We run our own packing halls and repair our own machines, and too many cartons are still stacked by hand. I'd like us to build a six-axis palletizing arm, about 1,000 a year, that stands between a conveyor and two pallets. It has to carry 35 kg at the flange, gripper included, and reach 1,813 mm from the base's turning axis to the wrist centre. The load hangs below the flange, its centre of mass up to 150 mm down and 50 mm off to the side. Now and then we tip it on its side, never at full stretch. Each arm ships with a vacuum gripper for cartons up to 8 kg. Our heavier grippers go on the same flange, so that must be ISO 9409-1-50-4-M6.

The base should swing through at least 300°. The three main axes need 160°/s or better and the wrist axes 300°/s, and cartons should land within 2 mm. Our pedestals have a flat closed top with four M16 threads on a 290 mm square and two 12 mm dowels, 310 mm apart on a line 110 mm ahead of the centre. They take an arm of up to 300 kg. The cabinet we already have supplies 200 V three-phase for the motors, and the hall has air at 6 bar. It's dusty and gets wiped down, so IP54.

We pay for every repair. A motor on one of the three main axes should come off in under an hour with hand tools, without taking another axis apart. If one of those axes ever runs away into its end stop, I want to replace something cheap and not a main housing. After a month's shutdown the arm must still know where it is. Aim for a build cost of €15,000 without the cabinet.

---

## What 35 kg at 1,813 mm asks

The payload weighs 35 × 9.81 = 343 N. With the shoulder axis 150 mm ahead of the base axis, it hangs up to 1,813 − 150 + 50 = 1,713 mm from the shoulder. That makes 588 N m. I estimate another 980 N m for the arm itself, so J2 must hold about 1,570 N m.

Tipped on its side, the load's centre is √(250² + 50²) = 255 mm from the wrist centre, because the flange lies 100 mm beyond it. J4 and J5 then see 88 N m. With the forearm stretched level, J3 sees 343 × (0.873 + 0.255) = 387 N m, plus an estimated 260 N m for the forearm and elbow.

Each kilogram at the wrist adds 16 N m at J2, so the outer links have to be light.

## A plain serial arm

A parallel-link arm with a balancer would relieve J2, but it adds rods, joints and mass under the 300 kg limit. A catalogue cycloidal reducer rated at 1,600 N m should hold the load without one, if my estimate for the arm proves right, so I choose a serial arm.

The links are 790 mm for the lower arm and 860 mm for the forearm, whose axis lies 150 mm above the elbow. Reach is 150 + 790 + √(860² + 150²) = 1,813 mm. The lower arm stands to one side, with its mounting faces 112 mm off the middle plane, and the forearm stays in that plane.

## Getting cables through a turning base

An outside cable loop at 150 mm radius would have to take up 785 mm of cable over a 300° swing, right beside the cartons. I use a hollow reducer instead, with a steel tube of 56 mm bore that keeps the wires out of the reducer's grease. The J1 motor stands beside it and drives through a gear pair of 24 and 94 teeth.

J4 follows the same idea. A bought planetary head drives a 53-tooth wheel on a spindle with a 36 mm bore. I expect this to cost less than a second hollow reducer.

## Driving the wrist tilt

- **Shafts from the elbow** would keep the motors back, but they would fill the spindle bore that the cables need.
- **A toothed belt** on a pulley the size of the last gear would pull 250 N m / 49 mm = 5.1 kN at peak, too much for one 20 mm wide.
- **A spur train** in an oil room inside the forearm carries it. The last mesh is module 2, 20 mm wide, with 18 and 49 teeth. On the pinion, 5,100 / (20 × 2 × 0.31) is about 410 MPa at peak, which suits case-hardened steel.

The J5 motor lies along the forearm behind a 5:1 right-angle head. The J6 motor sits in the tilt housing. Its reducer's 107 mm flange passes between fork cheeks 112 mm apart.

## Six axes, asked and given

Torques are in N m, before losses.

| Axis | Asked | Motor × ratio | Reducer or head | Rated / peak | Speed |
|---|---|---|---|---|---|
| J1 | acceleration | 12 × 144 = 1,730 | 980 | 980 / 2,450 | 180°/s |
| J2 | 1,570 | 15 × 141 = 2,115 | 1,600 | 1,600 / 4,000 | 180°/s |
| J3 | about 650 | 6.4 × 141 = 900 | 784 | 750 / 1,900 | 200°/s |
| J4 | 88 | 2.4 × 70 = 168 | 72 × 53/25 = 153 | 110 / 280 | 350°/s |
| J5 | 88 | 2.4 × 70 = 168 | 25 × 14 = 350 | 110 / 250 | 350°/s |
| J6 | 17 | 1.3 × 80 = 104 | strain wave, 80:1 | 60 / 137 | 400°/s |

Stretched out, the arm's inertia about J1 is an estimated 280 kg m². Peak torque gives 2,450 / 280 = 8.8 rad/s², or 0.36 s to full speed.

The J1 reducer's bearings allow 2,450 N m of tilt in service, and gravity alone takes about three quarters of that. The controller must therefore limit J2's acceleration at full stretch.

Every motor has a spring-applied brake. J2's holds 24 × 141 = 3,380 N m.

## Stops that fail cheaply

Each main axis meets a 24 mm steel pin under a polyurethane sleeve. On J1 the pin meets a bolted steel dog. At peak torque the force is 2,450 / 0.143 = 17 kN, acting 44.5 mm below the root of a blade 48 × 20 mm. That gives about 240 MPa, under the 335 MPa yield of S355 in this thickness, so normal drive torque leaves it straight. In a runaway the blade bends, and two M12 screws release it. A loaded runaway may bring 1,750 J. A blade 40 mm wide would absorb as little as an estimated 1,550 J, and this one absorbs at least 1,550 × 48 / 40 = 1,860 J. On J2 the pin itself bends. J3 needs two bolted dogs like J1's, one for each end, in place of the lower arm's cast lug. Their size has to be worked out, and they cost travel at the folded end, where the wrist would otherwise strike the lower arm while a blade bends.

The wall round the J1 pin's socket is only 8 mm at the top, so the base is ductile iron and not grey iron.

## Materials and processes at 1,000 a year

| Pieces | Material | Process | What it asks of the shape |
|---|---|---|---|
| Base, turret, lower arm, tilt housing | ductile iron | sand casting, milling | 1.2° draft, core openings |
| Elbow housing, forearm | aluminium A356, heat-treated | sand casting, milling | the same; light outer links |
| Gears and pinion shafts | 16MnCr5 | turning, hobbing, case hardening, grinding | open tooth ends |
| J4 spindle, trunnion, idler shaft, tool flange, stop pins | 42CrMo4 | turning; grinding, except on the tool flange | plain steps |
| J4 retainer, J6 motor plate | C45 | turning, drilling; two milled flats on the plate | flat faces |
| Cable tube; stop dog | S355 | turning; milling | straight bore; stepped blade |
| Guards, cable covers, brackets | DC01 or S355 | laser cutting, folding | open bends, no welds |
| Gear cover; service cover | 6061; 5052 | milling; laser cutting | flat gasket faces |
| Gripper post; spider | 6061 | turning; laser cutting | one flat for the ejector |
| Gaskets; cable seals | NBR; sponge | die cutting | flat outlines |

The cost aim decides the covers: folded sheet needs no press tools. It also keeps motors, reducers, bearings and shaft seals to bought units.

## Harness, air and memory

The harness rises through J1, climbs the lower arm under a cover, loops to a tray at the elbow and passes through the J4 spindle. It is tied on both sides of each joint that it crosses. The J6 leads leave through the far trunnion and make one open coil round J5.

Air runs at 6 bar from base to ejector. Four 50 mm cups at 0.6 bar hold 4 × 1,963 mm² × 0.06 = 471 N. An 8 kg carton lifted at 5 m/s² asks 118 N. At 180°/s and full reach, a swing adds 8 × 1.81 × 3.14² = 143 N sideways, and braking at 8.8 rad/s² another 8 × 1.81 × 8.8 = 127 N along its path, which could throw the carton. The controller caps swings and braking at what grip tests allow, and the cap is set before the first carton is lifted; it costs pace. A vacuum switch must bring the arm gently to a halt if the grip fades. Where it sits and how its cable crosses J4, J5 and J6 have to be worked out.

Four D cells in the base feed the absolute encoders. At 0.6 mA, 12 Ah lasts about 20,000 h.

## Building and repairing it

Assembly goes upward: base, J1 reducer, turret, J2, lower arm, elbow. The wrist and forearm are built on the bench and slid into the elbow as one unit. Harness, covers and gripper follow, then grease and oil.

The J1, J2 and J3 motors each come straight out with their input gear after two plugs and four M8 screws. At J1 the sheet guard comes off first, by three M6 screws. On J2 and J3 the arm must be propped first, because the brake leaves with the motor, and the grease drained, because the motor closes its bath. An unpropped arm would fall on the fitter, so slings on a hand hoist must hold it wherever it stopped, against up to 1,570 N m at J2 and 650 N m at J3. The repair manual puts this before the first motor screw. A J5 drive change opens the gear room, and a J6 motor change draws its leads back through the trunnion.

## Check against the brief

| Target | Verdict |
|---|---|
| 35 kg | not shown yet: J2 has only about 2% in hand, on an estimate. The arm's own moment has to be worked out from the masses of its parts; above 1,600 − 588 = 1,012 N m, J2 needs a larger reducer; then to be tested |
| Reach 1,813 mm | met |
| Load centre, tipped load | met: about 650 of 750 N m on J3, 88 of 110 on J4 and J5, 17 of 60 on J6 |
| 8 kg cartons | 471 N against 118 N in a straight lift; a fast swing asks more, so swings must be gentle; grip on cardboard to be tested |
| ISO flange, pedestal | met: four M6 on a 50 mm circle, 31.5 mm recess, 6 mm pin; four 18 mm holes on a 290 mm square, two 12 mm dowel holes 310 mm apart, 110 mm ahead |
| Swing 300° | met: 340° |
| 160 and 300°/s | met by the drives: 180 and 350°/s at the slowest; with a carton at full reach the cap may hold J1 under 160°/s, which grip tests must settle |
| Within 2 mm | to be tested; gear play at the cups is about ±0.45 mm from J5 and ±0.28 mm from J4 |
| Under 300 kg | met: 253 kg specified; adding up the links gives an estimated 268 kg |
| 200 V, 6 bar | met: six 200 V three-phase motors, one 6 bar ejector |
| IP54 | to be tested |
| Main motor off in an hour | four screws each, and three more for the guard at J1; J2 and J3 also need a hand hoist; time to be tested, slinging included |
| Cheap runaway repair | J1's dog has about 6% in hand, but the pin may bend too, and the seats of pins and dog may be dented, which would harm a main housing; these seats must be strengthened, then J1 and J2 crash-tested; missed on J3, where only the buffer is meant to give |
| A month without power | met: about 20,000 h |
| €15,000 | not costed; supplier prices and shop hours have to be added up before release; folded covers, sand castings and catalogue drives serve it |

Weak spots:
- The J1 dog absorbs an estimated 1,860 to 2,400 J, and a loaded runaway may bring 1,750 J. Its blade pushes with up to 77 kN on the pin's top edge. With a yield of 750 MPa the pin, drilled 10.25 mm, bends there at 750 × (24³ − 10.25³) / 6 / 22 = 72 kN, so a strong blade may bend it too. The mouth of its socket bears about 290 MPa and may be dented. So may the dog's seat in the turret, on which the spigot bears up to 77,000 / (28 × 8) = 340 MPa, less what the screws' friction takes. Pin, socket and seat need checking afterwards. J2's pin takes an estimated 1,200 J against about 1,100 J, which is little in hand. It bends from 57 kN, acting 28 mm out of a socket only 44 mm deep, whose mouth in the turret then bears 57,000 / (24 × 44) × (1 + 6 × 50 / 44) = 420 MPa and would dent. Hardened bushes for both sockets and a larger spigot for the dog have to be sized.
- In the first three J5 meshes, worst-case tolerances leave 0.004 mm between flanks. In the cold the aluminium forearm shrinks more than the steel gears and can close that gap, so a grade with thinner teeth has to be worked out.
- J4, J5 and J6 have no hard stops, and the controller must keep a rolled wrist away from the turret.
- The gripper's air hose bends tightly near the ends of J5 and J6. A kink would drop the carton, so with this gripper the controller ends their travel before the hose folds, at angles to be found on the first arm before it lifts a carton.
- The J4 head's and J6 reducer's sizes must be confirmed with the supplier.

Still missing from the model below:
- The J3 dogs, the stronger stop seats, the thinner J5 teeth and the vacuum switch with its cable hold up its release.

design.py (build123d, millimetres) builds the pieces and their assembly, and ends with product, the parts list, where each made piece names the folder of its shop programs. Its other words: bodies: what moves as one, the first standing still; joins: how the copies of a body hold; joints: a tree, each at 0 in the pose drawn; couples: gears, screws, belts and cables; order: each copy with the way it comes from, and how far; show: about six seconds of the product at work; stands: false if it is held, hung or bolted down; mounted: what a wall, door or bench holds; yearly: how many are made in a year; spec: the ratings, loads, sizes and flows of such a product; drives: what moves each axis; tools: tool points with their payload; harnesses: wires and cables with their ends, holds and runs, cut to length; tolerances: datums, sizes and fits that matter, by piece. Part 1 of 5:

FILE: design.py
"""Six-axis handling arm, 35 kg and 1813 mm, with a four-cup vacuum gripper."""

import math
from functools import cache
from typing import NamedTuple

from build123d import *


X, Y, Z = Vector(1, 0, 0), Vector(0, 1, 0), Vector(0, 0, 1)
CUT, KEEP = Mode.SUBTRACT, Mode.INTERSECT


def ring(pcd, angles, centre=(0, 0)):
    """Places on a pitch circle."""
    return [(centre[0] + pcd / 2 * math.cos(math.radians(a)), centre[1] + pcd / 2 * math.sin(math.radians(a))) for a in angles]


def evenly(count, first=0):
    return [first + 360 * k / count for k in range(count)]


def groups(middles, offsets):
    return [m + o for m in middles for o in offsets]


def both_sides(places):
    return [(a, side * b) for a, b in places for side in (1, -1)]


# ---------------------------------------------------------------- Axes and pose
SHOULDER = (150, 525)
ARM_LENGTH = 790
ROLL_OFFSET = 150
FOREARM_LENGTH = 860
FLANGE_OFFSET = 100
BASE_TURN = 25
FOREARM_DROP = 6
GRIPPER_TURN = 5

# ---------------------------------------------------------------- Shop standards
DRAFT = 1.2
STOCK = 3
LEAD_IN = 0.5
EDGE_BREAK = 0.3  # on cut edges that a hand meets; round milled faces and open holes it is cut but undrawn
DRILL_POINT = 140
TOOLING_D = 8  # holes by which an iron casting is screwed to the fixture
PITCH = {3: 0.5, 4: 0.7, 5: 0.8, 6: 1, 8: 1.25, 10: 1.5, 12: 1.75, 16: 2}
CLEAR = {3: 3.4, 4: 4.5, 5: 5.5, 6: 6.6, 8: 9, 10: 11, 12: 13.5, 16: 18}
HEAD = {3: 5.5, 4: 7, 5: 8.5, 6: 10, 8: 13, 10: 16, 12: 18, 16: 24}
COUNTERBORE = {4: 8, 5: 9.5, 6: 11, 8: 15, 10: 18, 12: 21, 16: 36}
PORT_SPOT = 16  # the spot face under a plug or an air fitting
HEX_KEY = {3: 2.5, 4: 3, 5: 4, 6: 5, 8: 6, 10: 8, 12: 10, 16: 14}
PILOT_PLAY, GEAR_PLAY = 0.04, 0.02  # off a pilot, and off one that centres a gear
SHAFT_CONE, BORE_CONE = (2, 5.5), (1.5 * math.tan(math.radians(30)), 1.5)  # DIN 3760: lead-ins of 20 and 30 degrees for seals, across and along
PRESS, BEARING_PRESS, JOURNAL_PRESS = 0.04, 0.03, 0.02  # hubs, outer rings, inner rings
TRAIN_PRESS = 0.012  # the top of k6, under the small inner rings of the J5 train
STOP_PIN_D, STOP_SOCKET, STOP_HEIGHT, BUFFER_BORE, BUFFER_D = 24, 66, 22, 23, 32  # the pin stands in a bored socket, under a buffer sleeve
ZERO_HOLE = 3  # a pair across each axis lines up at its zero, and takes the pins of the mastering gauge
GROOVE_DEPTH = 1.55  # squeezes an O-ring of 2 mm cord by 22%
# A mesh has 0.08 of backlash and lets its centres close by 0.11, of which seats and fits take 0.075 at worst, and 0.105 in the first three of J5.
# The pinions are drawn in their thinnest grade. Two more, 0.025 and 0.05 thicker, let the fitter bring a mesh down to 0.03.
BACKLASH = 0.04  # mm off each tooth
SEAT_POSITION, PIN_POSITION = 0.03, 0.07  # zones for the bores of gear shafts, and for pin holes
FOREARM_POSITION = 0.065  # what the long table holds, as the forearm outruns the mill; the J5 axis leans by under 1 arcmin

# ---------------------------------------------------------------- Base and J1
FOOT, FOOT_HEIGHT = 343, 25
ANCHORS = both_sides([(-145, 145), (145, 145)])
FOOT_DOWELS = both_sides([(110, 155)])
FOOT_TOOLING, TOP_TOOLING = both_sides([(-75, 160), (75, 160), (160, 75)]), ring(150, evenly(6))
LIFTING_EYES = both_sides([(-108, 152), (152, 108)])  # for four slings to one hook, or fork brackets, with J1 at 0, J2 at -30 and J3 at -70 degrees
BASE_D, BASE_TOP, BASE_WALL = 302, 234, 9
BASE_CEILING = 209
BOX_FACE, BOX_HALF, BOX_TOP = -205, 105, 200
BOX_CEILING = [(BOX_FACE + 19, 172), (-168, 172), (-148, 189), (-90, 189)]  # it follows the roof, so that the wall stays even
PANEL_GASKET_SHEET, PANEL_THICK = 2, 5
PANEL_X = BOX_FACE - 0.8 * PANEL_GASKET_SHEET
PANEL_OPENING = (-84, 20, 84, 164)
PANEL_SCREWS = [(y, z) for y in (-94, 94) for z in (24, 94, 164)]
J1_FACE, TURRET_FACE = 231, 302
J1_CASE_D, J1_PILOT, J1_CARRIER_D = 252, 200, 180
J1_CARRIER_SCREWS = ring(150, evenly(12, 15))
J1_CASE_SCREWS = ring(233, [24, 36, 48, 156, 170, 190, 204, 272, 284])
J1_BUFFER = (143, 0)
TUBE_D, TUBE_BORE, TUBE_Z = 62, 56, (212, 372)
TUBE_WAY, J1_PILOT_HEIGHT = 66, 14  # the pilot centres the turret before its seal and bearing enter
J1_MODULE, J1_PINION, J1_WHEEL = 2, 24, 94
J1_MOTOR = (0, J1_MODULE * (J1_PINION + J1_WHEEL) / 2)
J1_GEAR_Z, J1_GEAR_WIDTH, J1_SLEEVE_D = 322, 18, 80
J1_GEAR_SCREWS = ring(102, evenly(6))
J1_RATIO, J1_BEARING, J1_SEAL = 36.75, (75, 95, 10), (TUBE_D, 80, 8)
J1_GREASE_WAYS, J1_SUMP, J1_SUMP_RING = ring(110, evenly(3, 90)), (119, 3), 125  # the sump lies under the carrier, inside its O-ring
J1_DRAIN_Y, J1_DRAIN_Z, J1_DRAIN_FROM = BASE_D / 2 + 0.5, 218, (0, 53)
SOCKET_AT, BATTERY_AT, BOARD_AT, INLET_AT, EARTH_AT = (0, 62), (39, 126), (-46, 140), (-66, 100), (-26, 100)
SOCKET_SCREWS = [(y, SOCKET_AT[1] + z) for y in (-65, 65) for z in (-16, 16)]  # Han 24B panel housing
BATTERY_FLANGE, BATTERY_OPENING, BATTERY_EARS = (-46, -40, 46, 40, 5), 73, both_sides([(-41, 26), (41, 26)])
BATTERY_SCREWS = [(BATTERY_AT[0] + y, BATTERY_AT[1] + z) for y, z in BATTERY_EARS]
BATTERY_GASKET_SHEET = 1
EARTH_WASHER = (5.3, 10, 0.6)
BOARD, BOARD_HOLES, STANDOFF = (66, 40, 1.6), both_sides([(-28, 15), (28, 15)]), 8
BASE_BRACKET_SCREWS = [(-9, 29), (9, 29)]

# ---------------------------------------------------------------- Turret and J2
TURRET_D, TURRET_DECK, TURRET_CEILING = 280, 358, 346
J1_PAD = 385
CABLE_SLOT_Y = -42
J1_GREASE_IN, J1_VENT, J1_PAD_END = (0, 330), (-76, 54), 188
APRON_POCKET = [(128, 322, 12), (188, 322, 12), (188, 412, 12), (110, 412), (78, 428, 10), (78, 364, 10), (128, 364, 10)]
TAIL_Z, EYE = (306, 344), (-152, 0)
DOG_AT, DOG_SPIGOT = (-148, 0), (28, 8)  # the spigot takes the stop's shear
DOG_SCREWS = both_sides([(DOG_AT[0], 25)])
CLAMP_SCREWS = [(-102, -63), (-64, -96)]
TURRET_TOOLING = ring(233, (12, 180, 300))
GUARD_SCREW, GUARD_FOOT_SCREWS = (12, 482), [(-97, 105), (-97, 135)]
HUB_BAR_SCREWS, J2_BRACKET_SCREWS = [(58, 462), (50, 486)], [(141, 438), (159, 438)]
CASE_Y, OUTPUT_Y = -66, -112  # faces of the J2 reducer
J2_MOTOR_Y = 12
J2_CASE_D, J2_PILOT, J2_CARRIER_D, J2_FLANGE = 238, 202, 178, 26
J2_CASE_SCREWS = ring(222, evenly(24, 7.5), SHOULDER)
J2_OUTPUT_SCREWS = ring(127, groups(evenly(3, 30), (-30, -10, 10, 30))) + ring(78, evenly(3, 30))
J2_PLUGS = ring(127, (210, 330))
J2_GREASE_OUT = (SHOULDER[0], SHOULDER[1] + 80)
J2_STOP_CIRCLE = 272
J2_BUFFER = ring(J2_STOP_CIRCLE, [240], SHOULDER)[0]
J2_STOP_SOCKET = STOP_SOCKET - STOP_HEIGHT  # this pin stands out twice as far: it bends at 57 to 68 kN, takes 1200 J before two castings meet, and is then replaced
J2_LUG, J2_LUG_TIP = (244, 300, 47, 133), -94  # on the lower arm: two diameters and two angles
J2_RATIO = J3_RATIO = 141
OUTPUT_SPIGOT = 40

# ---------------------------------------------------------------- Lower arm (origin on J2) and J3
SHOULDER_R, ARM_HALF, HEAD_R, ARM_WALL = 133, 81, 85, 7
ARM_INSIDE, ARM_PARTING, ARM_WEB, ARM_HEAD, ARM_RIM, ARM_FACE = -115, -126, -134, -150, -160, -215
ARM_TOP = (0, ARM_LENGTH)
ARM_WINDOWS = (240, 400, 560)
ARM_TOOLING = [(x, z) for x in (-15, 15) for z in ARM_WINDOWS]
COVER_SCREWS = [(x, z) for x in (-44, 44) for z in (214, 612)]
ARM_THREADS = [(x, z) for x in (-44, 44) for z in (236, 590)]
COVER_TIES = (130, 158, 265, 568, 676, 700)
COVER_SLOTS = (10, 10, 10, 10, 15, 15)  # from the middle; the lower four keep clear of the bends
COVER_Y, COVER_SHEET = -257.5, 3
HEAD_PLUG = (0, 836)
AIR_PASSAGE, ARM_EARTH = (0, 640), (0, 360)
J3_CASE_Y, J3_MOTOR_Y = -70, 8
J3_CASE_D, J3_PILOT, J3_CARRIER_D, J3_FLANGE = 189, 150, 128, 22
ARM_PADS = [(J2_CARRIER_D + 8, (0, 0)), (J3_CARRIER_D + 8, ARM_TOP)]
J3_CASE_SCREWS = ring(173, evenly(16, 11.25))
J3_OUTPUT_SCREWS = ring(98, groups(evenly(3, 30), (-26, 0, 26)), ARM_TOP)
J3_GREASE_OUT = (0, -61)
J3_STOP_CIRCLE = 228
J3_BUFFER, J3_BUFFER_ROOT = (ring(d, [25])[0] for d in (J3_STOP_CIRCLE, J3_CASE_D + 9))
J3_LUG, J3_LUG_TIP, J3_BUFFER_D = (200, 244, 230, 294.5), -78, 28
J3_FOLDED = 292.5  # the lug's milled face: it meets the buffer at -85.5 degrees and the pin at -86.5, before the level wrist reaches the shoulder at -87.1
WRIST_RELIEF = 121  # the shoulder's inner edge is set back to here for the folded wrist

# ---------------------------------------------------------------- Elbow housing (origin on J3) and J4
ROLL = (0, ROLL_OFFSET)
J3_RING_D = J3_CASE_D + 5
ROLL_CASE_D, ROLL_REAR, ROLL_FRONT = 168, 93, 206
ELBOW_CHEEK, ELBOW_FAR, PAD_TOP = -66, 128, 245
CHEEK_CREASE, CHEEK_LEDGE = (107, 90), 6  # between these heights the cheek leans in by so much
PAD_THREADS = both_sides([(146, 45), (186, 45)])  # equipment face
PAD_PLUG, J4_DRAIN = (140, 0), (-36, 129)
WRIST_MODULE, WRIST_PINION, PINION_LENGTH = 1.5, 22, 22
LAST_MODULE, LAST_WIDTH = 2, 20  # the last mesh of J4 and of J5
J4_PINION, J4_WHEEL = 25, 53
SPLINES, SPLINE_BORE, SPLINE_D, SPLINE_WIDTH = 6, 18, 22, 5  # ISO 14, fixed fit, centred on the bore
J4_MOTOR = (LAST_MODULE * (J4_PINION + J4_WHEEL) / 2, ROLL_OFFSET)
J4_HEAD_RATIO, J4_HEAD_LENGTH = 33, 69  # behind its mounting face; 105 from the motor to the shaft's shoulder
J4_NOSE, J4_OUTPUT_D, J4_NOSE_RING = (85, 27), 59, (82, 8)  # the nose holds the output bearing; its O-ring, and where that lies
J4_GEAR_X, J4_BEARING_X, J4_RING_X = 130, 152, 198
J4_BEARING, J4_CUP, J4_ABUTMENT = (90, 125, 23), 18, 120  # ISO 355, 32918: the cup's width, and the shoulder that clears the cage
J4_CUP_STEP = J4_BEARING[2] - J4_CUP
J4_SHIM = 1  # as fitted: chosen to the measured gap plus 0.03, so that retainer and wheel seat on metal and still nip the cups and the cones
J4_CUP_SHIM, J4_CONE_SHIM = (J4_ABUTMENT, J4_BEARING[1] - 0.2, J4_SHIM), (J4_BEARING[0] + 0.2, 100, J4_SHIM)
SPONGE, J4_SPONGE_SEAT, J4_TAIL_SEAT = 12, 60, 118  # the cable seal sits in the housing, behind the spindle; where the tail seal bottoms
J4_RING_D = 152
J4_RING_SCREWS = ring(139, evenly(12, 15))
SPINDLE_TAIL, SPINDLE_PILOT, SPINDLE_FLANGE, SPINDLE_BORE = 45, 50, 100, 36
NECK_SCREWS, NECK_RINGS = ring(70, evenly(8, 22.5)), (54, 86)  # an O-ring on each side of the screws
HOOD_FAR_X = 130  # ahead of the J4 drive's seat, where the threads stay blind beside the oil
HOOD_SCREW, HOOD_FAR_SCREWS = (90, 187), [(HOOD_FAR_X, 130), (HOOD_FAR_X, 170)]
TRAY_SCREWS = [(183, 22), (140, 28)]
CHEEK_PORT = (80, 116)
HAND_SOCKET_AT, ELBOW_TOOLING = (-10, 97), [(-24, 232), (24, 232), (38, 50)]
ROLL_BRACKET_SCREWS = [(-9, 190), (9, 190)]

# ---------------------------------------------------------------- Forearm (origin on J4, over J3) and J5
NECK_D, NECK_X, NECK_WALL = 122, 208, 7
FOREARM_HALF, NOSE_X = 66, 922
RIM_Y, FLOOR_Y, FORK_Y, THROAT_X = 110, 72, 56, 748
FORK_BOSS, SEAL_SHOULDER_Y = (82, 53), 55.5  # a boss inside each cheek carries the shoulder for its seal
GASKET, COVER_THICK = 0.4, 14
SIDE_OUTLINE = [(514, -36, 20), (530, -66, 10), (893, -66, 16), (NOSE_X, -36, 16), (NOSE_X, 36, 16), (893, 66, 16), (530, 66, 10), (514, 36, 20)]
GEAR_ROOM = [(532, -53, 22), (884, -53, 14), (909, -24, 14), (914, 0, 14), (909, 24, 14), (884, 53, 14), (532, 53, 22)]
COVER_FIELD, COVER_STEP = [(540, -22, 14), (554, -52, 10), (885, -52, 14), (907, -26, 14), (907, 26, 14), (885, 52, 14), (554, 52, 10), (540, 22, 14)], 3
GEAR_COVER_SCREWS = both_sides([(x, 59.5) for x in (539, 578, 642, 706, 770, 827, 887)] + [(523, 30), (915, 29)])
GEAR_COVER_PLUGS = both_sides([(660, 34), (860, 34)])
GEAR_COVER_DOWELS = [(610, 59.5), (857, -59.5)]
DOWEL_FLOAT = 1  # the cover takes the second dowel in a slot that points at the first, with so much room each way
SERVICE_OUTLINE = [(420, -60, 8), (520, -65), (893, -65, 16), (921, -36, 16), (921, 36, 16), (893, 65, 16), (520, 65), (420, 60, 8)]
SERVICE_ROOM = [(433, -50, 10), (520, -53), *GEAR_ROOM[1:-1], (520, 53), (433, 50, 10)]
SERVICE_SCREWS = both_sides([(426.5, 30), (520, 59), (610, 59), (700, 59), (790, 59), (880, 59), (915, 29)])
J5_IDLER, J5_WHEEL_1, J5_WHEEL_2, J5_PINION, J5_WHEEL = 54, 46, 54, 18, 49
SHAFT_2_X = FOREARM_LENGTH - LAST_MODULE * (J5_PINION + J5_WHEEL) / 2
SHAFT_1_X = SHAFT_2_X - WRIST_MODULE * (WRIST_PINION + J5_WHEEL_2) / 2
IDLER_X = SHAFT_1_X - WRIST_MODULE * (J5_IDLER + J5_WHEEL_1) / 2
J5_HEAD_X = IDLER_X - WRIST_MODULE * (WRIST_PINION + J5_IDLER) / 2
TRAIN = [(IDLER_X, 0), (SHAFT_1_X, 0), (SHAFT_2_X, 0)]
TRAIN_BEARING, TRAIN_WIDTH, WHEEL_BORE, WHEEL_KEY = (15, 35, 11), 14, 20, (6, 12)
J5_HEAD_RATIO, J5_HEAD_BACK, HEAD_PILOT, HEAD_SHAFT = 5, 44, 46, 16
J5_HEAD_SCREWS = ring(60, evenly(4, 45), (J5_HEAD_X, 0))
WRIST = (FOREARM_LENGTH, 0)
J5_BEARING, J5_SEAL = (60, 78, 10), (60, 72, 5)
J5_SEALED_BEARING = (60, 85, 13)  # in the dry cheek: it keeps its own grease, and shuts in the pack on the lip seal
BEARING_SHOULDER_Y = FLOOR_Y - J5_BEARING[2]
DRY_FLOOR_Y = BEARING_SHOULDER_Y + J5_SEALED_BEARING[2]
J5_SHIM = (60.2, 65, 0.5)  # as fitted: a 1 mm pack, peeled to the measured gap plus 0.025, which preloads the J5 bearings
TRUNNION_SCREWS = ring(42, evenly(8, 22.5))
TRUNNION_SPIGOT, TRUNNION_BORE = 30, 24
WRIST_PORT, FACET_THREADS, FACET_Y = (728, -33), both_sides([(497, 24)]), -101
STRAP_X, STRAP_WIDTH, STRAP_THICK, STRAP_HOSE = 780, 4.8, 1.2, (-66, -71)
CLIP_BORE, CLIP_REACH, CLIP_TAB = 5.4, 8, 1.6
TRUNNION_CLIP, CHEEK_CLIP = (0, -27), (785, -28)  # their screws
CABLE_PLATE_SCREWS = both_sides([(J5_HEAD_X, 22)])

# ---------------------------------------------------------------- Tilt housing (origin on the wrist centre), J6 and gripper
TILT_HALF, TILT_FACE, TILT_BACK = 50, -37, 97
TILT_MOUTH, TILT_FLANGE = 80, 16  # the bored mouth centres the motor plate
MOTOR_PLATE, PLATE_SPIGOT = 12, 5
NOSE_D = 86
J6_FLANGE, J6_LENGTH, J6_PILOT, J6_RATIO = (107, 10), 46, 67, 80  # a housed strain wave unit of size 25, whose flange lies between the cheeks
J6_MOTOR_FACE = TILT_FACE + PLATE_SPIGOT
J6_OUTPUT = J6_MOTOR_FACE - MOTOR_PLATE - J6_LENGTH
J6_CASE_SCREWS = ring(96, evenly(8, 22.5))
FLANGE_SCREWS = ring(46, evenly(8, 22.5))
TOOL_SPIGOT, TOOL_RECESS = 63, 31.5  # ISO 9409-1-50-4-M6
TOOL_SCREWS, TOOL_PIN = ring(50, evenly(4, 45)), ring(50, [0])  # ISO 9409-1-50-4-M6
POST_D, POST_FLANGE, POST_END, POST_FOOT, POST_FILLET = 24, 12, 114, (38, 10), 3
SPIDER_SCREWS = ring(30, evenly(4))
SPIDER_THICK, SPIDER_ARM = 6, 24
CUPS = ring(114, evenly(4))
CUP_D, CUP_TOP, CUP_LIP = 50, 138, 190
EJECTOR_Z, EJECTOR_FLAT = (61, 93), -10  # low enough to clear the forearm at both ends of J5
EJECTOR_SCREWS = [(0, EJECTOR_Z[0] + z) for z in (16, 26)]


class Motor(NamedTuple):
    """A servo motor's catalogue sizes."""
    label: str
    frame: float
    flange: float
    pilot: float
    pcd: float
    screw: int
    shaft: float
    shaft_length: float
    lengths: tuple  # stator housing, brake, encoder
    grams: tuple  # stator housing, rotor, brake, encoder


LARGE = Motor("2.7 kW 12 N m 17.6 A 4500 rpm, brake 16 N m", 130, 14, 110, 145, 8, 24, 50, (160, 42, 33), (7300, 2600, 1800, 300))
LONG = LARGE._replace(label="3 kW 15 N m 22 A 4500 rpm, brake 24 N m", lengths=(188, 48, 33), grams=(8500, 3100, 2200, 300))
MEDIUM = Motor("2 kW 6.4 N m 10.5 A 5000 rpm, brake 8 N m", 100, 14, 95, 115, 8, 19, 45, (143, 35, 32), (4300, 1450, 900, 200))
SMALL = Motor("750 W 2.4 N m 4.8 A 6000 rpm, brake 3.8 N m", 80, 10, 70, 90, 6, 16, 25, (84, 26, 20), (1700, 600, 480, 120))
FLAT = Motor("750 W 2.4 N m 4.8 A 6000 rpm, flat 90 mm frame, brake 3.2 N m", 90, 10, 80, 100, 6, 19, 40, (63, 28, 20), (1700, 600, 480, 120))
TINY = Motor("400 W 1.3 N m 2.6 A 6000 rpm, brake 1.6 N m, 0.8 m flexing leads with plugs", 60, 7, 50, 70, 4, 14, 30, (76, 24, 20), (900, 300, 300, 100))
KEYS = {14: (5, 2), 16: (5, 2), 19: (6, 2.5), 20: (6, 2.5), 24: (8, 3)}  # DIN 6885: width, height over the shaft


# ================================================================ Sketches and features
class Round(NamedTuple):
    centre: tuple
    d: float


def outline(corners):
    """A round, or a polygon in which a third number rounds that corner."""
    if isinstance(corners, Round):
        return discs(corners.d, [corners.centre])
    with BuildSketch() as sketch:
        Polygon(*[c[:2] for c in corners], align=None)
        for a, b, radius in (c for c in corners if len(c) == 3):
            fillet(sketch.vertices().sort_by_distance((a, b, 0))[0], radius)
    return sketch.sketch


def box(a0, b0, a1, b1, *radius):
    return [(a0, b0, *radius), (a1, b0, *radius), (a1, b1, *radius), (a0, b1, *radius)]


def discs(d, places=((0, 0),)):
    with BuildSketch() as sketch:
        with Locations(*places):
            Circle(d / 2)
    return sketch.sketch


def hexagon(across_flats):
    return outline(ring(across_flats / math.cos(math.pi / 6), evenly(6)))


def level_plane(way, level):
    """The plane square to an axis. Its sketches read (y, z), (x, z) or (x, y)."""
    return Plane.YZ.offset(level) if way.X else Plane.XZ.offset(-level) if way.Y else Plane.XY.offset(level)


def stand(way, level, place=(0, 0)):
    """The location at a place of that plane, with its z along the way."""
    return Plane(level_plane(way, level).from_local_coords(place), x_dir=Y if way.X else X, z_dir=way).location


def pad(sketch, axis, start, end, mode=Mode.ADD):
    return extrude(level_plane(axis, start) * sketch, end - start, dir=axis, mode=mode)


def revolved(profile, places):
    """A half section of (radius, height), revolved at each location."""
    solid = Solid.revolve((Plane.XZ * outline(profile)).face(), 360, Axis.Z)
    return [place * solid for place in places]


def spin(profile, places=(Location(),), mode=Mode.ADD):
    return add(revolved(profile, places), mode=mode)


def sleeve(bore, d, start, end):
    return box(bore / 2, start, d / 2, end)


def drafted(sketch, start, end, edge=0, parting=0, axis=Y, draft=DRAFT):
    """A prism that is largest at the parting and leans in toward both ends, whose edges are rounded."""
    plane = level_plane(axis, parting)
    with BuildPart() as prism:
        for level in (start, end):
            if level != parting:
                face = (plane * sketch).face()
                way = axis * math.copysign(1, level - parting)
                extrude(face if face.normal_at().dot(way) > 0 else -face, abs(level - parting), taper=draft)
                if edge:
                    fillet(prism.faces().sort_by(Axis((0, 0, 0), way))[-1].edges(), edge)
    return prism.part


def blend(builder, radius):
    """Rounds the inside corners that the last feature made."""
    fillet(builder.edges(Select.NEW), radius)


def common(first, *others):
    with BuildPart() as shared:
        add(first)
        for other in others:
            add(other, mode=KEEP)
    return shared.part


def bar(sketch, axis, start, end):
    with BuildPart() as prism:
        pad(sketch, axis, start, end)
    return prism.part


def turned(profile, place=Location()):
    with BuildPart() as part:
        spin(profile, [place])
    return part.part


class Facing(NamedTuple):
    """A milled face: all that stands over the level, inside the corners, is taken off. Its walls may rise from a root radius."""
    name: str
    way: Vector
    level: float
    corners: list
    stock: float = 6
    root: float = 0

    def removes(self):
        chip = Solid.extrude((level_plane(self.way, self.level) * outline(self.corners)).face(), self.way * self.stock)
        return [chip.fillet(self.root, chip.faces().sort_by(Axis((0, 0, 0), self.way))[0].edges()) if self.root else chip]


class Seats(NamedTuple):
    """Round pockets from the level down. Fits get a lead-in, a long one for a seal; cored is the bore that is there before."""
    name: str
    way: Vector
    level: float
    places: list
    d: float
    depth: float
    fit: bool = False
    cored: float = 0
    seal: bool = False

    def removes(self):
        r, (across, along) = self.d / 2, BORE_CONE if self.seal else (LEAD_IN, LEAD_IN)
        mouth = [(r, -along), (r + across, 0)] if self.fit else [(r, 0)]
        return revolved([(0, 0), (0, -self.depth), (r, -self.depth), *mouth], [stand(self.way, self.level, p) for p in self.places])


class Groove(NamedTuple):
    """A face groove for an O-ring of 2 mm cord with that inner diameter."""
    name: str
    way: Vector
    level: float
    places: list
    inner: float
    width: float = 2.7

    def removes(self):
        section = sleeve(self.inner + 2 - self.width, self.inner + 2 + self.width, -GROOVE_DEPTH, 0)
        return revolved(section, [stand(self.way, self.level, p) for p in self.places])


class Holes(NamedTuple):
    """Holes from the level down: "clear" for a screw, "tap", "ream" or "drill". Over the level a counterbore or spot face is sunk."""
    name: str
    way: Vector
    level: float
    places: list
    kind: str
    size: float
    depth: float
    through: bool = False
    sunk: float = 0
    spot: float = 0
    fine: float = 0

    @property
    def pitch(self):
        return self.fine or PITCH.get(self.size)

    @property
    def drill(self):
        return CLEAR[self.size] if self.kind == "clear" else self.size - {"tap": self.pitch, "ream": 0.2, "drill": 0}[self.kind]

    @property
    def drilled(self):
        """How deep the drill's full diameter goes."""
        return self.depth + ((3 + self.through) * self.pitch if self.kind == "tap" else 1.5)

    @property
    def counterbore(self):
        return self.spot or COUNTERBORE[self.size]

    def removes(self):
        core = self.drill / 2
        r = self.size / 2 if self.kind in ("tap", "ream") else core
        depth = self.depth + self.through * (2 * self.pitch if self.kind == "tap" else 0.8)
        profile = [(0, -self.drilled - core / math.tan(math.radians(DRILL_POINT / 2))), (core, -self.drilled)]
        profile += [(core, -depth), (r, -depth)] * (r > core) + [(r, 0)]
        if self.sunk:
            profile += [(self.counterbore / 2, 0), (self.counterbore / 2, self.sunk)]
        return revolved(profile + [(0, self.sunk)], [stand(self.way, self.level, p) for p in self.places])


def port(name, way, level, places, depth, through=True, sunk=0):
    """M10 x 1 for a plug or an air fitting, with its spot face."""
    return Holes(name, way, level, places, "tap", 10, depth, through, sunk, spot=PORT_SPOT, fine=1)


def spot_faces(name, way, level, places, size, sunk):
    """Seats for screw heads, on holes that are drilled from the other side."""
    return Holes(name, way, level, places, "clear", size, 0, sunk=sunk)


def stop_socket(way, level, place, depth=STOP_SOCKET):
    return Seats("stop socket", way, level, [place], STOP_PIN_D, depth, True)


def zero_hole(axis, way, level, place):
    return Holes(f"{axis} zero", way, level, [place], "drill", ZERO_HOLE, ZERO_HOLE)


def machine(features):
    for feature in features:
        add(feature.removes(), mode=CUT)


def gear_outline(module, teeth):
    """Involute teeth of 20 degrees; the first is centred on +x."""
    pitch_r = module * teeth / 2
    base_r, root_r, tip_r = pitch_r * math.cos(math.radians(20)), pitch_r - 1.25 * module, pitch_r + 1.1 * module

    def involute(r):
        angle = math.acos(min(base_r / r, 1))
        return math.tan(angle) - angle

    def half_tooth(r):
        return math.degrees((math.pi / 2 - BACKLASH / module) / teeth + involute(pitch_r) - involute(r))

    foot_r = max(base_r, root_r)
    radii = [root_r] + [foot_r + (tip_r - foot_r) * (k / 6) ** 1.5 for k in range(base_r <= root_r, 7)]
    rising, falling = ([Vector(ring(2 * r, [side * half_tooth(r)])[0]) for r in radii] for side in (-1, 1))
    tooth = [Edge.make_spline(rising), Edge.make_line(rising[-1], falling[-1]), Edge.make_spline(falling[::-1]),
             Edge.make_line(falling[0], rising[0].rotate(Axis.Z, 360 / teeth))]
    return Face(Wire([edge.rotate(Axis.Z, angle) for angle in evenly(teeth) for edge in tooth]))


def keyway_depth(d):
    return d / 2 + KEYS[d][1] + 0.3


def keyway(d):
    return outline(box(0, -KEYS[d][0] / 2, keyway_depth(d), KEYS[d][0] / 2))


def splines(reach):
    """The corners of straight-sided splines that reach so far from the axis."""
    root, half = SPLINE_BORE / 2 - 1, SPLINE_WIDTH / 2
    return [tuple(Vector(p).rotate(Axis.Z, angle))[:2] for angle in evenly(SPLINES) for p in box(root, -half, reach, half)]


class Keyseat(NamedTuple):
    """A round-ended slot between two centres, with its floor at the level."""
    name: str
    way: Vector
    level: float
    places: list
    width: float
    depth: float

    def removes(self):
        with BuildSketch() as slot:
            SlotCenterPoint((Vector(self.places[0]) + Vector(self.places[1])) / 2, self.places[1], self.width)
        return [Solid.extrude((level_plane(self.way, self.level) * slot.sketch).face(), self.way * self.depth)]


class PinSlot(Keyseat):
    """A slot that locates a dowel one way only, by two finished flanks."""


def pin_slot(way, level, place, toward, d, depth):
    reach = (Vector(toward) - Vector(place)).normalized() * DOWEL_FLOAT
    return PinSlot("dowel slot", way, level - depth * sum(way), [tuple(Vector(place) + reach * end)[:2] for end in (-1, 1)], d + GEAR_PLAY, depth)


# ---------------------------------------------------------------- Folded sheet
class Panel(NamedTuple):
    """One flat of a folded piece, by its sharp corners in space. Its first two corners lie on the bend to its parent."""
    corners: list
    holes: list = ()  # (place, diameter) or (place, width, height)
    parent: int = 0


class Sheet(NamedTuple):
    """The metal lies on the side of the first panel that way points to. Bends have an inner radius of one thickness."""
    thickness: float
    way: Vector
    panels: list

    def folds(self):
        """Each panel's plane, and for each flange the plane at its bend before folding, its angle and its set-back."""
        planes, bends = [Plane(self.panels[0].corners[0][:3], x_dir=Y if self.way.X else X, z_dir=self.way)], [None]
        for panel in self.panels[1:]:
            parent = planes[panel.parent]
            a, b, c = (Vector(p[:3]) for p in panel.corners[:3])
            sheet = Face(Wire.make_polygon([p[:3] for p in self.panels[panel.parent].corners]))
            if sheet.is_inside((a + b) / 2 + parent.z_dir.cross((b - a).normalized())):
                a, b = b, a
            hinge = Plane(a, x_dir=b - a, z_dir=parent.z_dir)
            reach = hinge.to_local_coords(c)
            angle = math.degrees(math.atan2(reach.Z, reach.Y))
            planes.append(Plane(hinge.location * Rot(angle, 0, 0)))
            bends.append((hinge, (b - a).length, angle, self.thickness * (2 if angle > 0 else 1) * math.tan(math.radians(abs(angle) / 2))))
        return planes, bends

    def flat(self, index):
        """What stays flat of one panel, in its own plane, with its holes and bend reliefs."""
        (planes, bends), panel, t = self.folds(), self.panels[index], self.thickness

        def local(point):
            return tuple(planes[index].to_local_coords(Vector(point)))[:2]

        with BuildSketch() as sketch:
            add(outline([(*local(p[:3]), *p[3:]) for p in panel.corners]))
            if index:
                Rectangle(4000, 2 * bends[index][3], mode=CUT)
            for child, (hinge, length, _, back) in zip(self.panels[1:], bends[1:]):
                if child.parent == index:
                    for notch in (box(0, -back, length, t), box(-3 * t, -back - t, 0, t), box(length, -back - t, length + 3 * t, t)):
                        add(outline([local(hinge.from_local_coords(p)) for p in notch]), mode=CUT)
            for place, *size in panel.holes:
                with Locations(local(place)):
                    if len(size) == 1:
                        Circle(size[0] / 2, mode=CUT)
                    else:
                        RectangleRounded(*size, 1, mode=CUT)
        return sketch.sketch

    def leaf(self, index, edge_break):
        """That flat as a solid, in its place. The break runs round its outline and holes on both sides, except where a bend goes on."""
        (planes, bends), t = self.folds(), self.thickness
        plane = planes[index]
        with BuildPart() as leaf:
            extrude(plane * self.flat(index), t, dir=plane.z_dir)
            if edge_break:
                seams = [plane.from_local_coords((bends[index][1] / 2, bends[index][3], t / 2))] if index else []
                seams += [hinge.from_local_coords((length / 2, -back, t / 2)) for child, (hinge, length, _, back) in zip(self.panels[1:], bends[1:]) if child.parent == index]
                borders = [edge for face in leaf.faces().filter_by(plane) for edge in face.edges()]
                chamfer([edge for edge in borders if all(edge.distance_to(seam) > 0.51 * t for seam in seams)], edge_break)
        return leaf.part


def folded(sheet, edge_break=0):
    (_, bends), t = sheet.folds(), sheet.thickness
    with BuildPart() as part:
        for index, bend in enumerate(bends):
            if index:
                hinge, length, angle, back = bend
                edge = Face(Wire.make_polygon([hinge.from_local_coords((x, -back, z)) for x, z in box(0, 0, length, t)]))
                centre = hinge.from_local_coords((0, -back, 2 * t if angle > 0 else -t))
                revolve(edge, Axis(centre, hinge.x_dir * math.copysign(1, angle)), abs(angle))
            add(sheet.leaf(index, edge_break))
    return part.part


def at_y(y, corners):
    return [(c[0], y, *c[1:]) for c in corners]


def at_z(z, corners):
    return [(*c[:2], z, *c[2:]) for c in corners]


def at_x(x, corners):
    return [(x, *c) for c in corners]


def pierced(places, *size):
    return [(place, *size) for place in places]


# ================================================================ Castings: the body as moulded, its cores, and what is machined
def casting(body, cores, cuts):
    with BuildPart() as part:
        add(body)
        add(cores, mode=CUT)
        machine(cuts)
    return part.part


# ---------------------------------------------------------------- Base
@cache
def base_body():
    with BuildPart() as base:
        r, top = BASE_D / 2, BASE_TOP + STOCK
        spin([(0, -STOCK), (r + 6, -STOCK), (r, BASE_TOP - 1, 6), (130, BASE_TOP - 1), (128, top), (0, top)])
        add(drafted(outline(box(-FOOT / 2, -FOOT / 2, FOOT / 2, FOOT / 2, 26)), -STOCK, FOOT_HEIGHT + 2, 4, -STOCK, Z, 2))
        blend(base, 6)
        connector_box = drafted(outline(box(BOX_FACE - 6, -BOX_HALF - 4, -60, BOX_HALF + 4, 8)), -STOCK, BOX_TOP, 6, -STOCK, Z)
        add(common(connector_box, bar(outline([(-230, -9), (0, -9), (0, 210), (-140, 210), (-172, 182, 10), (-230, 180)]), Y, -120, 120)))
        blend(base, 6)
        add(drafted(discs(50, [J1_BUFFER]), -STOCK, top, 3, -STOCK, Z))  # rib under the stop buffer
    return base.part


def base_cores():
    inside = BASE_D / 2 - BASE_WALL
    with BuildPart() as core:
        spin([(0, -40), (inside + 4, -40), (inside + 6, -STOCK), (inside, 220, 12), (104, 220, 6), (92, BASE_CEILING - 2, 4), (0, BASE_CEILING - 2)])
        pad(discs(50, [J1_BUFFER]), Z, BASE_TOP - STOP_SOCKET - 8, BASE_TOP, CUT)  # metal round the stop's socket
        pad(outline(box(-12, BASE_CEILING - 4, 12, BASE_TOP, 4)), Y, 86, BASE_D / 2, CUT)  # rib round the grease drain
        pad(outline(box(*PANEL_OPENING, 10)), X, BOX_FACE, -90)
        loft([level_plane(X, x) * outline(box(8 - BOX_HALF, BASE_WALL, BOX_HALF - 8, z, 10)) for x, z in BOX_CEILING], ruled=True)
        pad(outline(box(-125, -10, 125, BOX_TOP)), X, BOX_FACE - 50, BOX_FACE)  # forms the connector face, without draft
    return [core.part]


BASE_JIG_HOLES = [
    Holes("tooling holes in the top", Z, BASE_TOP + STOCK, TOP_TOOLING, "drill", TOOLING_D, 30, True),
    Holes("tooling holes in the foot", Z, FOOT_HEIGHT + 2, FOOT_TOOLING, "drill", TOOLING_D, 30, True),
    Holes("connector plate threads", -X, BOX_FACE, PANEL_SCREWS, "tap", 6, 12),
]
BASE_CUTS = [
    Facing("mounting face", -Z, 0, box(-225, -185, 185, 185, 12), STOCK),
    Holes("anchor holes", -Z, 0, ANCHORS, "clear", 16, FOOT_HEIGHT + 2, True),
    Holes("locating holes", -Z, 0, FOOT_DOWELS, "ream", 12, FOOT_HEIGHT + 2, True),
    Holes("lifting eye threads", -Z, 0, LIFTING_EYES, "tap", 12, FOOT_HEIGHT + 2, True),
    Holes("carrier screws", -Z, BASE_CEILING, J1_CARRIER_SCREWS, "clear", 12, J1_FACE - BASE_CEILING, True, sunk=3),
    Facing("top face", Z, BASE_TOP, Round((0, 0), 336), STOCK),
    Seats("carrier recess", Z, BASE_TOP, [(0, 0)], J1_CARRIER_D, BASE_TOP - J1_FACE, True),
    Seats("cable way", Z, J1_FACE, [(0, 0)], TUBE_BORE, 26),
    Seats("grease sump", Z, J1_FACE, [(0, 0)], *J1_SUMP, cored=TUBE_BORE),
    Seats("tube seat", Z, J1_FACE - J1_SUMP[1], [(0, 0)], TUBE_D, J1_FACE - J1_SUMP[1] - TUBE_Z[0], True, TUBE_BORE),
    Holes("sump outlet", Z, J1_FACE - J1_SUMP[1], [J1_DRAIN_FROM], "drill", 9, 10),
    stop_socket(Z, BASE_TOP, J1_BUFFER),
    Seats("lifting eye seats", Z, FOOT_HEIGHT + 2, LIFTING_EYES, 32, 2),
    spot_faces("anchors", Z, FOOT_HEIGHT, ANCHORS, 16, 2),
]
BASE_SIDE_HOLES = [
    zero_hole("J1", -X, -BASE_D / 2 - 1, (0, 220)),
    port("J1 grease drain", Y, J1_DRAIN_Y, [(0, J1_DRAIN_Z)], 12, False),
    Holes("J1 drain way", Y, J1_DRAIN_Y, [(0, J1_DRAIN_Z)], "drill", 9, J1_DRAIN_Y - J1_DRAIN_FROM[1]),
]


def make_base():
    return casting(base_body(), base_cores(), BASE_JIG_HOLES + BASE_CUTS + BASE_SIDE_HOLES)


# ---------------------------------------------------------------- Turret
def upright_outline():
    with BuildSketch() as sketch:
        add(discs(250, [SHOULDER]))
        add(outline([(-26, 340), (200, 340), (200, 358, 20), (222, 410), (200, 496), (-4, 496, 8), (-26, 474, 8)]))
        fillet([sketch.vertices().sort_by_distance((*p, 0))[0] for p in ((218, 420), (28, 496))], 8)
    return sketch.sketch


@cache
def turret_body():
    with BuildPart() as turret:
        r, under, top = TURRET_D / 2, TURRET_FACE - 5, J1_PAD + 6
        disc = turned([(0, 290), (r, 290), (r, 331, 3), (r - 3, 335, 3), (r - 3, TURRET_DECK - 4, 8), (r - 16, 368), (0, 368)])
        add(common(disc, drafted(outline(box(-160, under, 160, TURRET_DECK + 4)), -150, 150)))
        add(drafted(upright_outline(), CASE_Y - STOCK, J2_MOTOR_Y + STOCK, 4))
        apron = outline([(-95, 300), (50, 300), (50, 353, 6), (5, 392), (-62, 392), (-95, 353, 6)])
        add(common(drafted(outline([(-12, 308), (202, 308, 6), (202, 357, 20), (219, 396), (-12, 396)]), -100, 100), bar(apron, X, -20, 230)))
        add(drafted(outline([(-74, 305, 12), (74, 305, 12), (74, top, 9), (-74, top, 9)]), -50, J1_PAD_END, 4))  # pad of the J1 motor
        add(drafted(outline(box(-114, 345, -60, top - 1, 6)), -26, 152, 4))
        tail = [(-176, TAIL_Z[0] - 3, 5), (-100, TAIL_Z[0] - 3), (-100, 378), (-125, 378, 6), (-138, TAIL_Z[1] + 3, 4), (-168, TAIL_Z[1] + 3, 6), (-176, 336, 6)]
        add(drafted(outline(tail), -37, 37, 3))
        add(drafted(outline([(-46, 340), (-9, 340), (-9, 417, 6), (8, 428, 8), (8, 442, 8), (-24, 442, 8), (-46, 426, 8)]), -104, 0, 4))  # rib beside the cable
    return turret.part


def turret_cores():
    with BuildPart() as gear_room:
        spin([(0, 270), (J1_PILOT / 2 - STOCK, 270), (J1_PILOT / 2 - STOCK, TURRET_CEILING, 2), (30, TURRET_CEILING), (30, 400), (0, 400)])
        spin([(0, 316), (52, 316, 5), (52, 420), (0, 420)], [Pos(*J1_MOTOR)])
        pad(outline([(-70, J1_PAD + STOCK), (38, J1_PAD + STOCK, 8), (38, 600), (-70, 600)]), Y, CABLE_SLOT_Y, 40)
    shoulder = turned([(0, -100), (J2_PILOT / 2 - 5, -100), (J2_PILOT / 2 - STOCK, -15, 8), (52, -15), (51, 45), (0, 45)], stand(Y, 0, SHOULDER))
    with BuildPart() as apron:
        pad(outline(APRON_POCKET), Y, -38, 85)
        pad(outline(box(60, 378, 112, 440, 14)), Y, -38, CASE_Y + J2_STOP_SOCKET + 7, CUT)  # metal round the stop's socket
    return [gear_room.part, shoulder, apron.part]


def motor_screws(motor, centre=(0, 0)):
    return ring(motor.pcd, evenly(4, 45), centre)


TURRET_CUTS = [
    Facing("J2 reducer face", -Y, CASE_Y, [(-40, 452, 11), (22, 452), (22, 415, 11), (70, 389, 11), (290, 389, 11), (290, 665, 11), (10, 665, 11), (-40, 500, 11)], STOCK),
    Seats("J2 reducer seat", -Y, CASE_Y, [SHOULDER], J2_PILOT, 34, True, J2_PILOT - 10),
    Holes("J2 case threads", -Y, CASE_Y, J2_CASE_SCREWS, "tap", 8, 16),
    stop_socket(-Y, CASE_Y, J2_BUFFER, J2_STOP_SOCKET),
    Holes("guard thread", -Y, CASE_Y, [GUARD_SCREW], "tap", 6, 12),
    Facing("J2 motor face", Y, J2_MOTOR_Y, box(20, 425, 290, 665, 11), STOCK),
    Seats("J2 motor seat", Y, J2_MOTOR_Y, [SHOULDER], LARGE.pilot, 8, True, 102),
    Holes("J2 motor threads", Y, J2_MOTOR_Y, motor_screws(LARGE, SHOULDER), "tap", 8, 18),
    Holes("cable bar threads", Y, J2_MOTOR_Y, HUB_BAR_SCREWS + J2_BRACKET_SCREWS, "tap", 6, 12),
    port("J2 grease outlet", Y, J2_MOTOR_Y, [J2_GREASE_OUT], 10, False),
    Holes("J2 outlet way", Y, J2_MOTOR_Y, [J2_GREASE_OUT], "drill", 9, 28, True),
    port("J1 grease inlet", Y, J1_PAD_END - 2, [J1_GREASE_IN], 10, False, 3),
    Holes("J1 inlet way", Y, J1_PAD_END - 2, [J1_GREASE_IN], "drill", 9, 17, True),
    Facing("J1 face", -Z, TURRET_FACE, Round((0, 0), 290)),
    Facing("stop dog face", -Z, TAIL_Z[0], box(-190, -45, -128, 45, 11), 4),
    Seats("J1 reducer seat", -Z, TURRET_FACE, [(0, 0)], J1_PILOT, 42, True, J1_PILOT - 2 * STOCK),
    Seats("cable tube way", -Z, TURRET_CEILING, [(0, 0)], TUBE_WAY, 46, cored=60),
    Seats("sleeve bearing seat", -Z, TURRET_CEILING, [(0, 0)], J1_BEARING[1], J1_BEARING[2], True, TUBE_WAY),
    Seats("inner ring relief", -Z, TURRET_CEILING + J1_BEARING[2], [(0, 0)], 87, 2, cored=TUBE_WAY),
    Seats("seal seat", -Z, TURRET_CEILING + J1_BEARING[2] + 2, [(0, 0)], J1_SEAL[1], BORE_CONE[1] + J1_SEAL[2], True, TUBE_WAY, seal=True),
    Holes("J1 case screws", -Z, TURRET_FACE, J1_CASE_SCREWS, "clear", 10, TURRET_CEILING - TURRET_FACE, True),
    Seats("stop dog seat", -Z, TAIL_Z[0], [DOG_AT], DOG_SPIGOT[0], DOG_SPIGOT[1] + 1, True),
    Holes("stop dog threads", -Z, TAIL_Z[0], DOG_SCREWS, "tap", 12, 21),

    Holes("tooling holes", -Z, TURRET_FACE, TURRET_TOOLING, "drill", TOOLING_D, 78, True),
    Facing("J1 motor face", Z, J1_PAD, box(-130, 44, 88, 202, 11)),
    Seats("J1 motor seat", Z, J1_PAD, [J1_MOTOR], LARGE.pilot, 8, True, 104),
    Holes("J1 motor threads", Z, J1_PAD, motor_screws(LARGE, J1_MOTOR), "tap", 8, 18),
    port("J1 vent", Z, J1_PAD, [J1_VENT], 10, False),
    Holes("J1 vent way", Z, J1_PAD, [J1_VENT], "drill", 9, J1_PAD - TURRET_CEILING + 2, True),
    Holes("guard foot threads", Z, J1_PAD, GUARD_FOOT_SCREWS, "tap", 6, 12),
    spot_faces("J1 case screws", Z, TURRET_CEILING, J1_CASE_SCREWS, 10, 46),
    Facing("clamp face", Z, TURRET_DECK, [(-140, -150, 11), (-22, -150, 11), (-22, -114, 11), (-47, -114), (-47, -66, 11), (-90, -42, 11), (-140, -42, 11)], 4),
    Facing("screw pocket", Z, TURRET_CEILING, box(-7, -170, 62, -105, 11), TURRET_DECK + 4 - TURRET_CEILING),
    Holes("clamp threads", Z, TURRET_DECK, CLAMP_SCREWS, "tap", 6, 12),
    Holes("eye bolt thread", Z, TAIL_Z[1], [EYE], "tap", 8, 16, sunk=5, spot=22),
]
TURRET_ZEROS = [zero_hole("J1", -X, -176, (0, 322)), zero_hole("J2", X, SHOULDER[0] + 125, (-56, SHOULDER[1]))]


def make_turret():
    return casting(turret_body(), turret_cores(), TURRET_CUTS + TURRET_ZEROS)


# ---------------------------------------------------------------- Lower arm
def arm_outline():
    flare, waist, neck = 16, 212, 700  # degrees; heights at which the flare ends and the head begins
    with BuildSketch() as sketch:
        with BuildLine():
            boss, head = ring(2 * SHOULDER_R, [flare])[0], ring(2 * HEAD_R, [-2.5], ARM_TOP)[0]
            for side in (1, -1):
                FilletPolyline([(side * x, z) for x, z in (boss, (ARM_HALF, waist), (ARM_HALF, neck), head)], radius=200)
            ThreePointArc(boss, (0, -SHOULDER_R), (-boss[0], boss[1]))
            ThreePointArc(head, (0, ARM_LENGTH + HEAD_R), (-head[0], head[1]))
        make_face()
    return sketch.sketch


def sector(inner, outer, start, end, centre):
    """Part of a ring, with rounded corners."""
    inside, outside = (ring(d, (start, (start + end) / 2, end), centre) for d in (inner, outer))
    with BuildSketch() as sketch:
        with BuildLine():
            ThreePointArc(*outside)
            Line(outside[2], inside[2])
            ThreePointArc(*inside[::-1])
            Line(inside[0], outside[0])
        make_face()
        fillet(sketch.vertices(), 4)
    return sketch.sketch


def stop_lug(inner, outer, start, end, tip, centre=(0, 0)):
    root = ARM_INSIDE - 1
    lean = (tip - root) * math.tan(math.radians(DRAFT))
    turn = math.degrees(2 * lean / inner)
    with BuildPart() as lug:
        loft([level_plane(Y, root) * sector(inner, outer, start, end, centre),
              level_plane(Y, tip) * sector(inner + 2 * lean, outer - 2 * lean, start + turn, end - turn, centre)], ruled=True)
        fillet(lug.faces().sort_by(Axis.Y)[-1].edges(), 2)
    return lug.part


@cache
def lower_arm_body():
    with BuildPart() as arm:
        add(drafted(arm_outline(), ARM_FACE - 5, ARM_INSIDE, 0, ARM_PARTING))
        side_view = [(-100, -150), (-100, 900), (ARM_HEAD, 900), (ARM_HEAD, 808, 12), (ARM_FACE, 724, 16), (ARM_FACE, 104, 16), (ARM_RIM, 72, 6), (ARM_RIM, -150)]
        pad(outline(side_view), X, -150, 150, KEEP)
        fillet([e for e in arm.edges() if e.bounding_box().max.Y < ARM_PARTING - 5 and not (e.geom_type == GeomType.LINE and abs((e % 0).X) > 0.99)], 12)
        for side in (1, -1):
            facet = Face(Wire.make_polygon([(side * 127, -150, 45), (side * 80, ARM_FACE, 104), (side * 80, ARM_FACE, 215)]))
            split(bisect_by=Plane(facet.center(), z_dir=facet.normal_at() * math.copysign(1, facet.normal_at().Y)))
        recess = outline([(-100, 72, 22), (-100, -103, 98), (100, -103, 98), (100, 72, 22)])
        add(drafted(recess, ARM_RIM - 10, ARM_WEB - 2, 5, ARM_RIM - 10, draft=8), mode=CUT)
        ledge = turned([(112, ARM_RIM - 5), (150, ARM_RIM - 5), (150, ARM_RIM + 8), (116, ARM_RIM + 8, 3)], stand(Y, 0))
        add(common(ledge, bar(outline([(ARM_RIM - 6, -150), (ARM_RIM + 9, -150), (ARM_RIM + 9, -36), (ARM_RIM - 6, -20)]), X, -160, 160)), mode=CUT)
        for angle in (210, 330):
            rib = outline([(0, -4), (104, -4), (104, 4), (0, 4)]).rotate(Axis.Z, angle)
            add(drafted(rib, ARM_WEB - 5, ARM_WEB, 2, ARM_WEB, draft=5))
        for place in (*J2_PLUGS, (0, 0)):
            add(drafted(discs(34, [place]), ARM_WEB - 8, ARM_WEB, 2, ARM_WEB, draft=5))
        add(drafted(outline(box(-35, 720, 35, 840, 14)), ARM_FACE - 5, ARM_HEAD - 1, 4, ARM_FACE - 5, draft=3), mode=CUT)  # cable pocket
        add(drafted(outline(box(-26, 852, 26, 870, 8)), ARM_HEAD - 8, ARM_PARTING, 3, ARM_PARTING, draft=3))
        blend(arm, 3)
        add(drafted(outline([(70, 630), (94, 698, 5), (94, 709, 5), (70, 709)]), ARM_PARTING - 20, ARM_INSIDE - 2, 0, ARM_PARTING))
        for d, place in (*ARM_PADS, (26, AIR_PASSAGE)):
            add(drafted(discs(d, [place]), ARM_INSIDE - 1, OUTPUT_Y + STOCK, 0, ARM_INSIDE - 1, draft=10))
            blend(arm, 3)
        for lug in (stop_lug(*J2_LUG, J2_LUG_TIP), stop_lug(*J3_LUG, J3_LUG_TIP, ARM_TOP)):
            add(lug)
            blend(arm, 6)
        add(drafted(outline(box(WRIST_RELIEF, -80, 150, 80)), ARM_PARTING, ARM_INSIDE + 1, 2, ARM_INSIDE + 1, draft=3), mode=CUT)
    return arm.part


def arm_window(z):
    return outline(box(-30, z - 45, 30, z + 45, 26))


def lower_arm_cores():
    half, back, front = ARM_HALF - ARM_WALL, ARM_INSIDE - ARM_WALL, ARM_FACE + ARM_WALL
    with BuildPart() as core:
        add(drafted(outline([(-82, 94, 14), (82, 94, 14), (half, 212), (half, 712, 14), (-half, 712, 14), (-half, 212)]), front, back, 6, ARM_PARTING - 8))
        pad(outline([(-100, 90), (-100, 720), (-230, 720), (-230, 124), (-170, 90)]), X, -100, 100, KEEP)
        add(drafted(discs(26, [AIR_PASSAGE]), -230, -100, 0, ARM_PARTING), mode=CUT)
        for x, z in COVER_SCREWS:  # pads behind the threads
            add(drafted(outline(box(x - 12, z - 34, x + 12, z + 34, 10)), front - 1, front + 12, 3, front - 1, draft=10), mode=CUT)
        add([drafted(arm_window(z), back - 2, -85, 0, back - 2, draft=2) for z in ARM_WINDOWS])
    return [core.part]


ARM_JIG_HOLES = [Holes("tooling holes", -Y, ARM_FACE, ARM_TOOLING, "drill", TOOLING_D, ARM_WALL, True)]
LOWER_ARM_CUTS = [
    Facing("J2 face", Y, OUTPUT_Y, Round((0, 0), 200), STOCK),
    Facing("J3 face", Y, OUTPUT_Y, Round(ARM_TOP, 150), STOCK),
    Facing("J3 stop face", Y, J3_LUG_TIP - 17, [(*p, 5) for p in ring(176, (J3_FOLDED, 304), ARM_TOP) + ring(268, (304, J3_FOLDED), ARM_TOP)], 17),
    Seats("spigot seats", Y, OUTPUT_Y, [(0, 0), ARM_TOP], OUTPUT_SPIGOT, 6, True),
    Holes("J3 output threads", Y, OUTPUT_Y, J3_OUTPUT_SCREWS, "tap", 10, 17),
    port("air outlet", Y, OUTPUT_Y, [AIR_PASSAGE], 10, False, STOCK),
    Holes("J2 output screws", -Y, ARM_WEB, J2_OUTPUT_SCREWS, "clear", 10, 22, True, sunk=9),
    port("J2 grease ports", -Y, ARM_WEB - 6, J2_PLUGS, 10, False, 3),
    Holes("J2 grease ways", -Y, ARM_WEB, J2_PLUGS, "drill", 6, 22, True),
    port("J3 grease port", -Y, ARM_HEAD + 1, [HEAD_PLUG], 10, False, 3),
    Holes("J3 grease way", -Y, ARM_HEAD + 1, [HEAD_PLUG], "drill", 6, 37, True),
    Holes("cover threads", -Y, ARM_FACE, COVER_SCREWS + ARM_THREADS, "tap", 8, 12),
    Holes("earth thread", -Y, ARM_FACE, [ARM_EARTH], "tap", 5, ARM_WALL, True),
    port("air inlet", -Y, ARM_FACE + 2, [AIR_PASSAGE], 10, False, 3),
    Holes("air passage", -Y, ARM_FACE + 2, [AIR_PASSAGE], "drill", 9, 90, True),
]
ARM_ZEROS = [zero_hole("J2", X, WRIST_RELIEF + 0.5, (-121, 0)), zero_hole("J3", -X, -HEAD_R, (-121, ARM_LENGTH))]


def make_lower_arm():
    return casting(lower_arm_body(), lower_arm_cores(), ARM_JIG_HOLES + LOWER_ARM_CUTS + ARM_ZEROS)
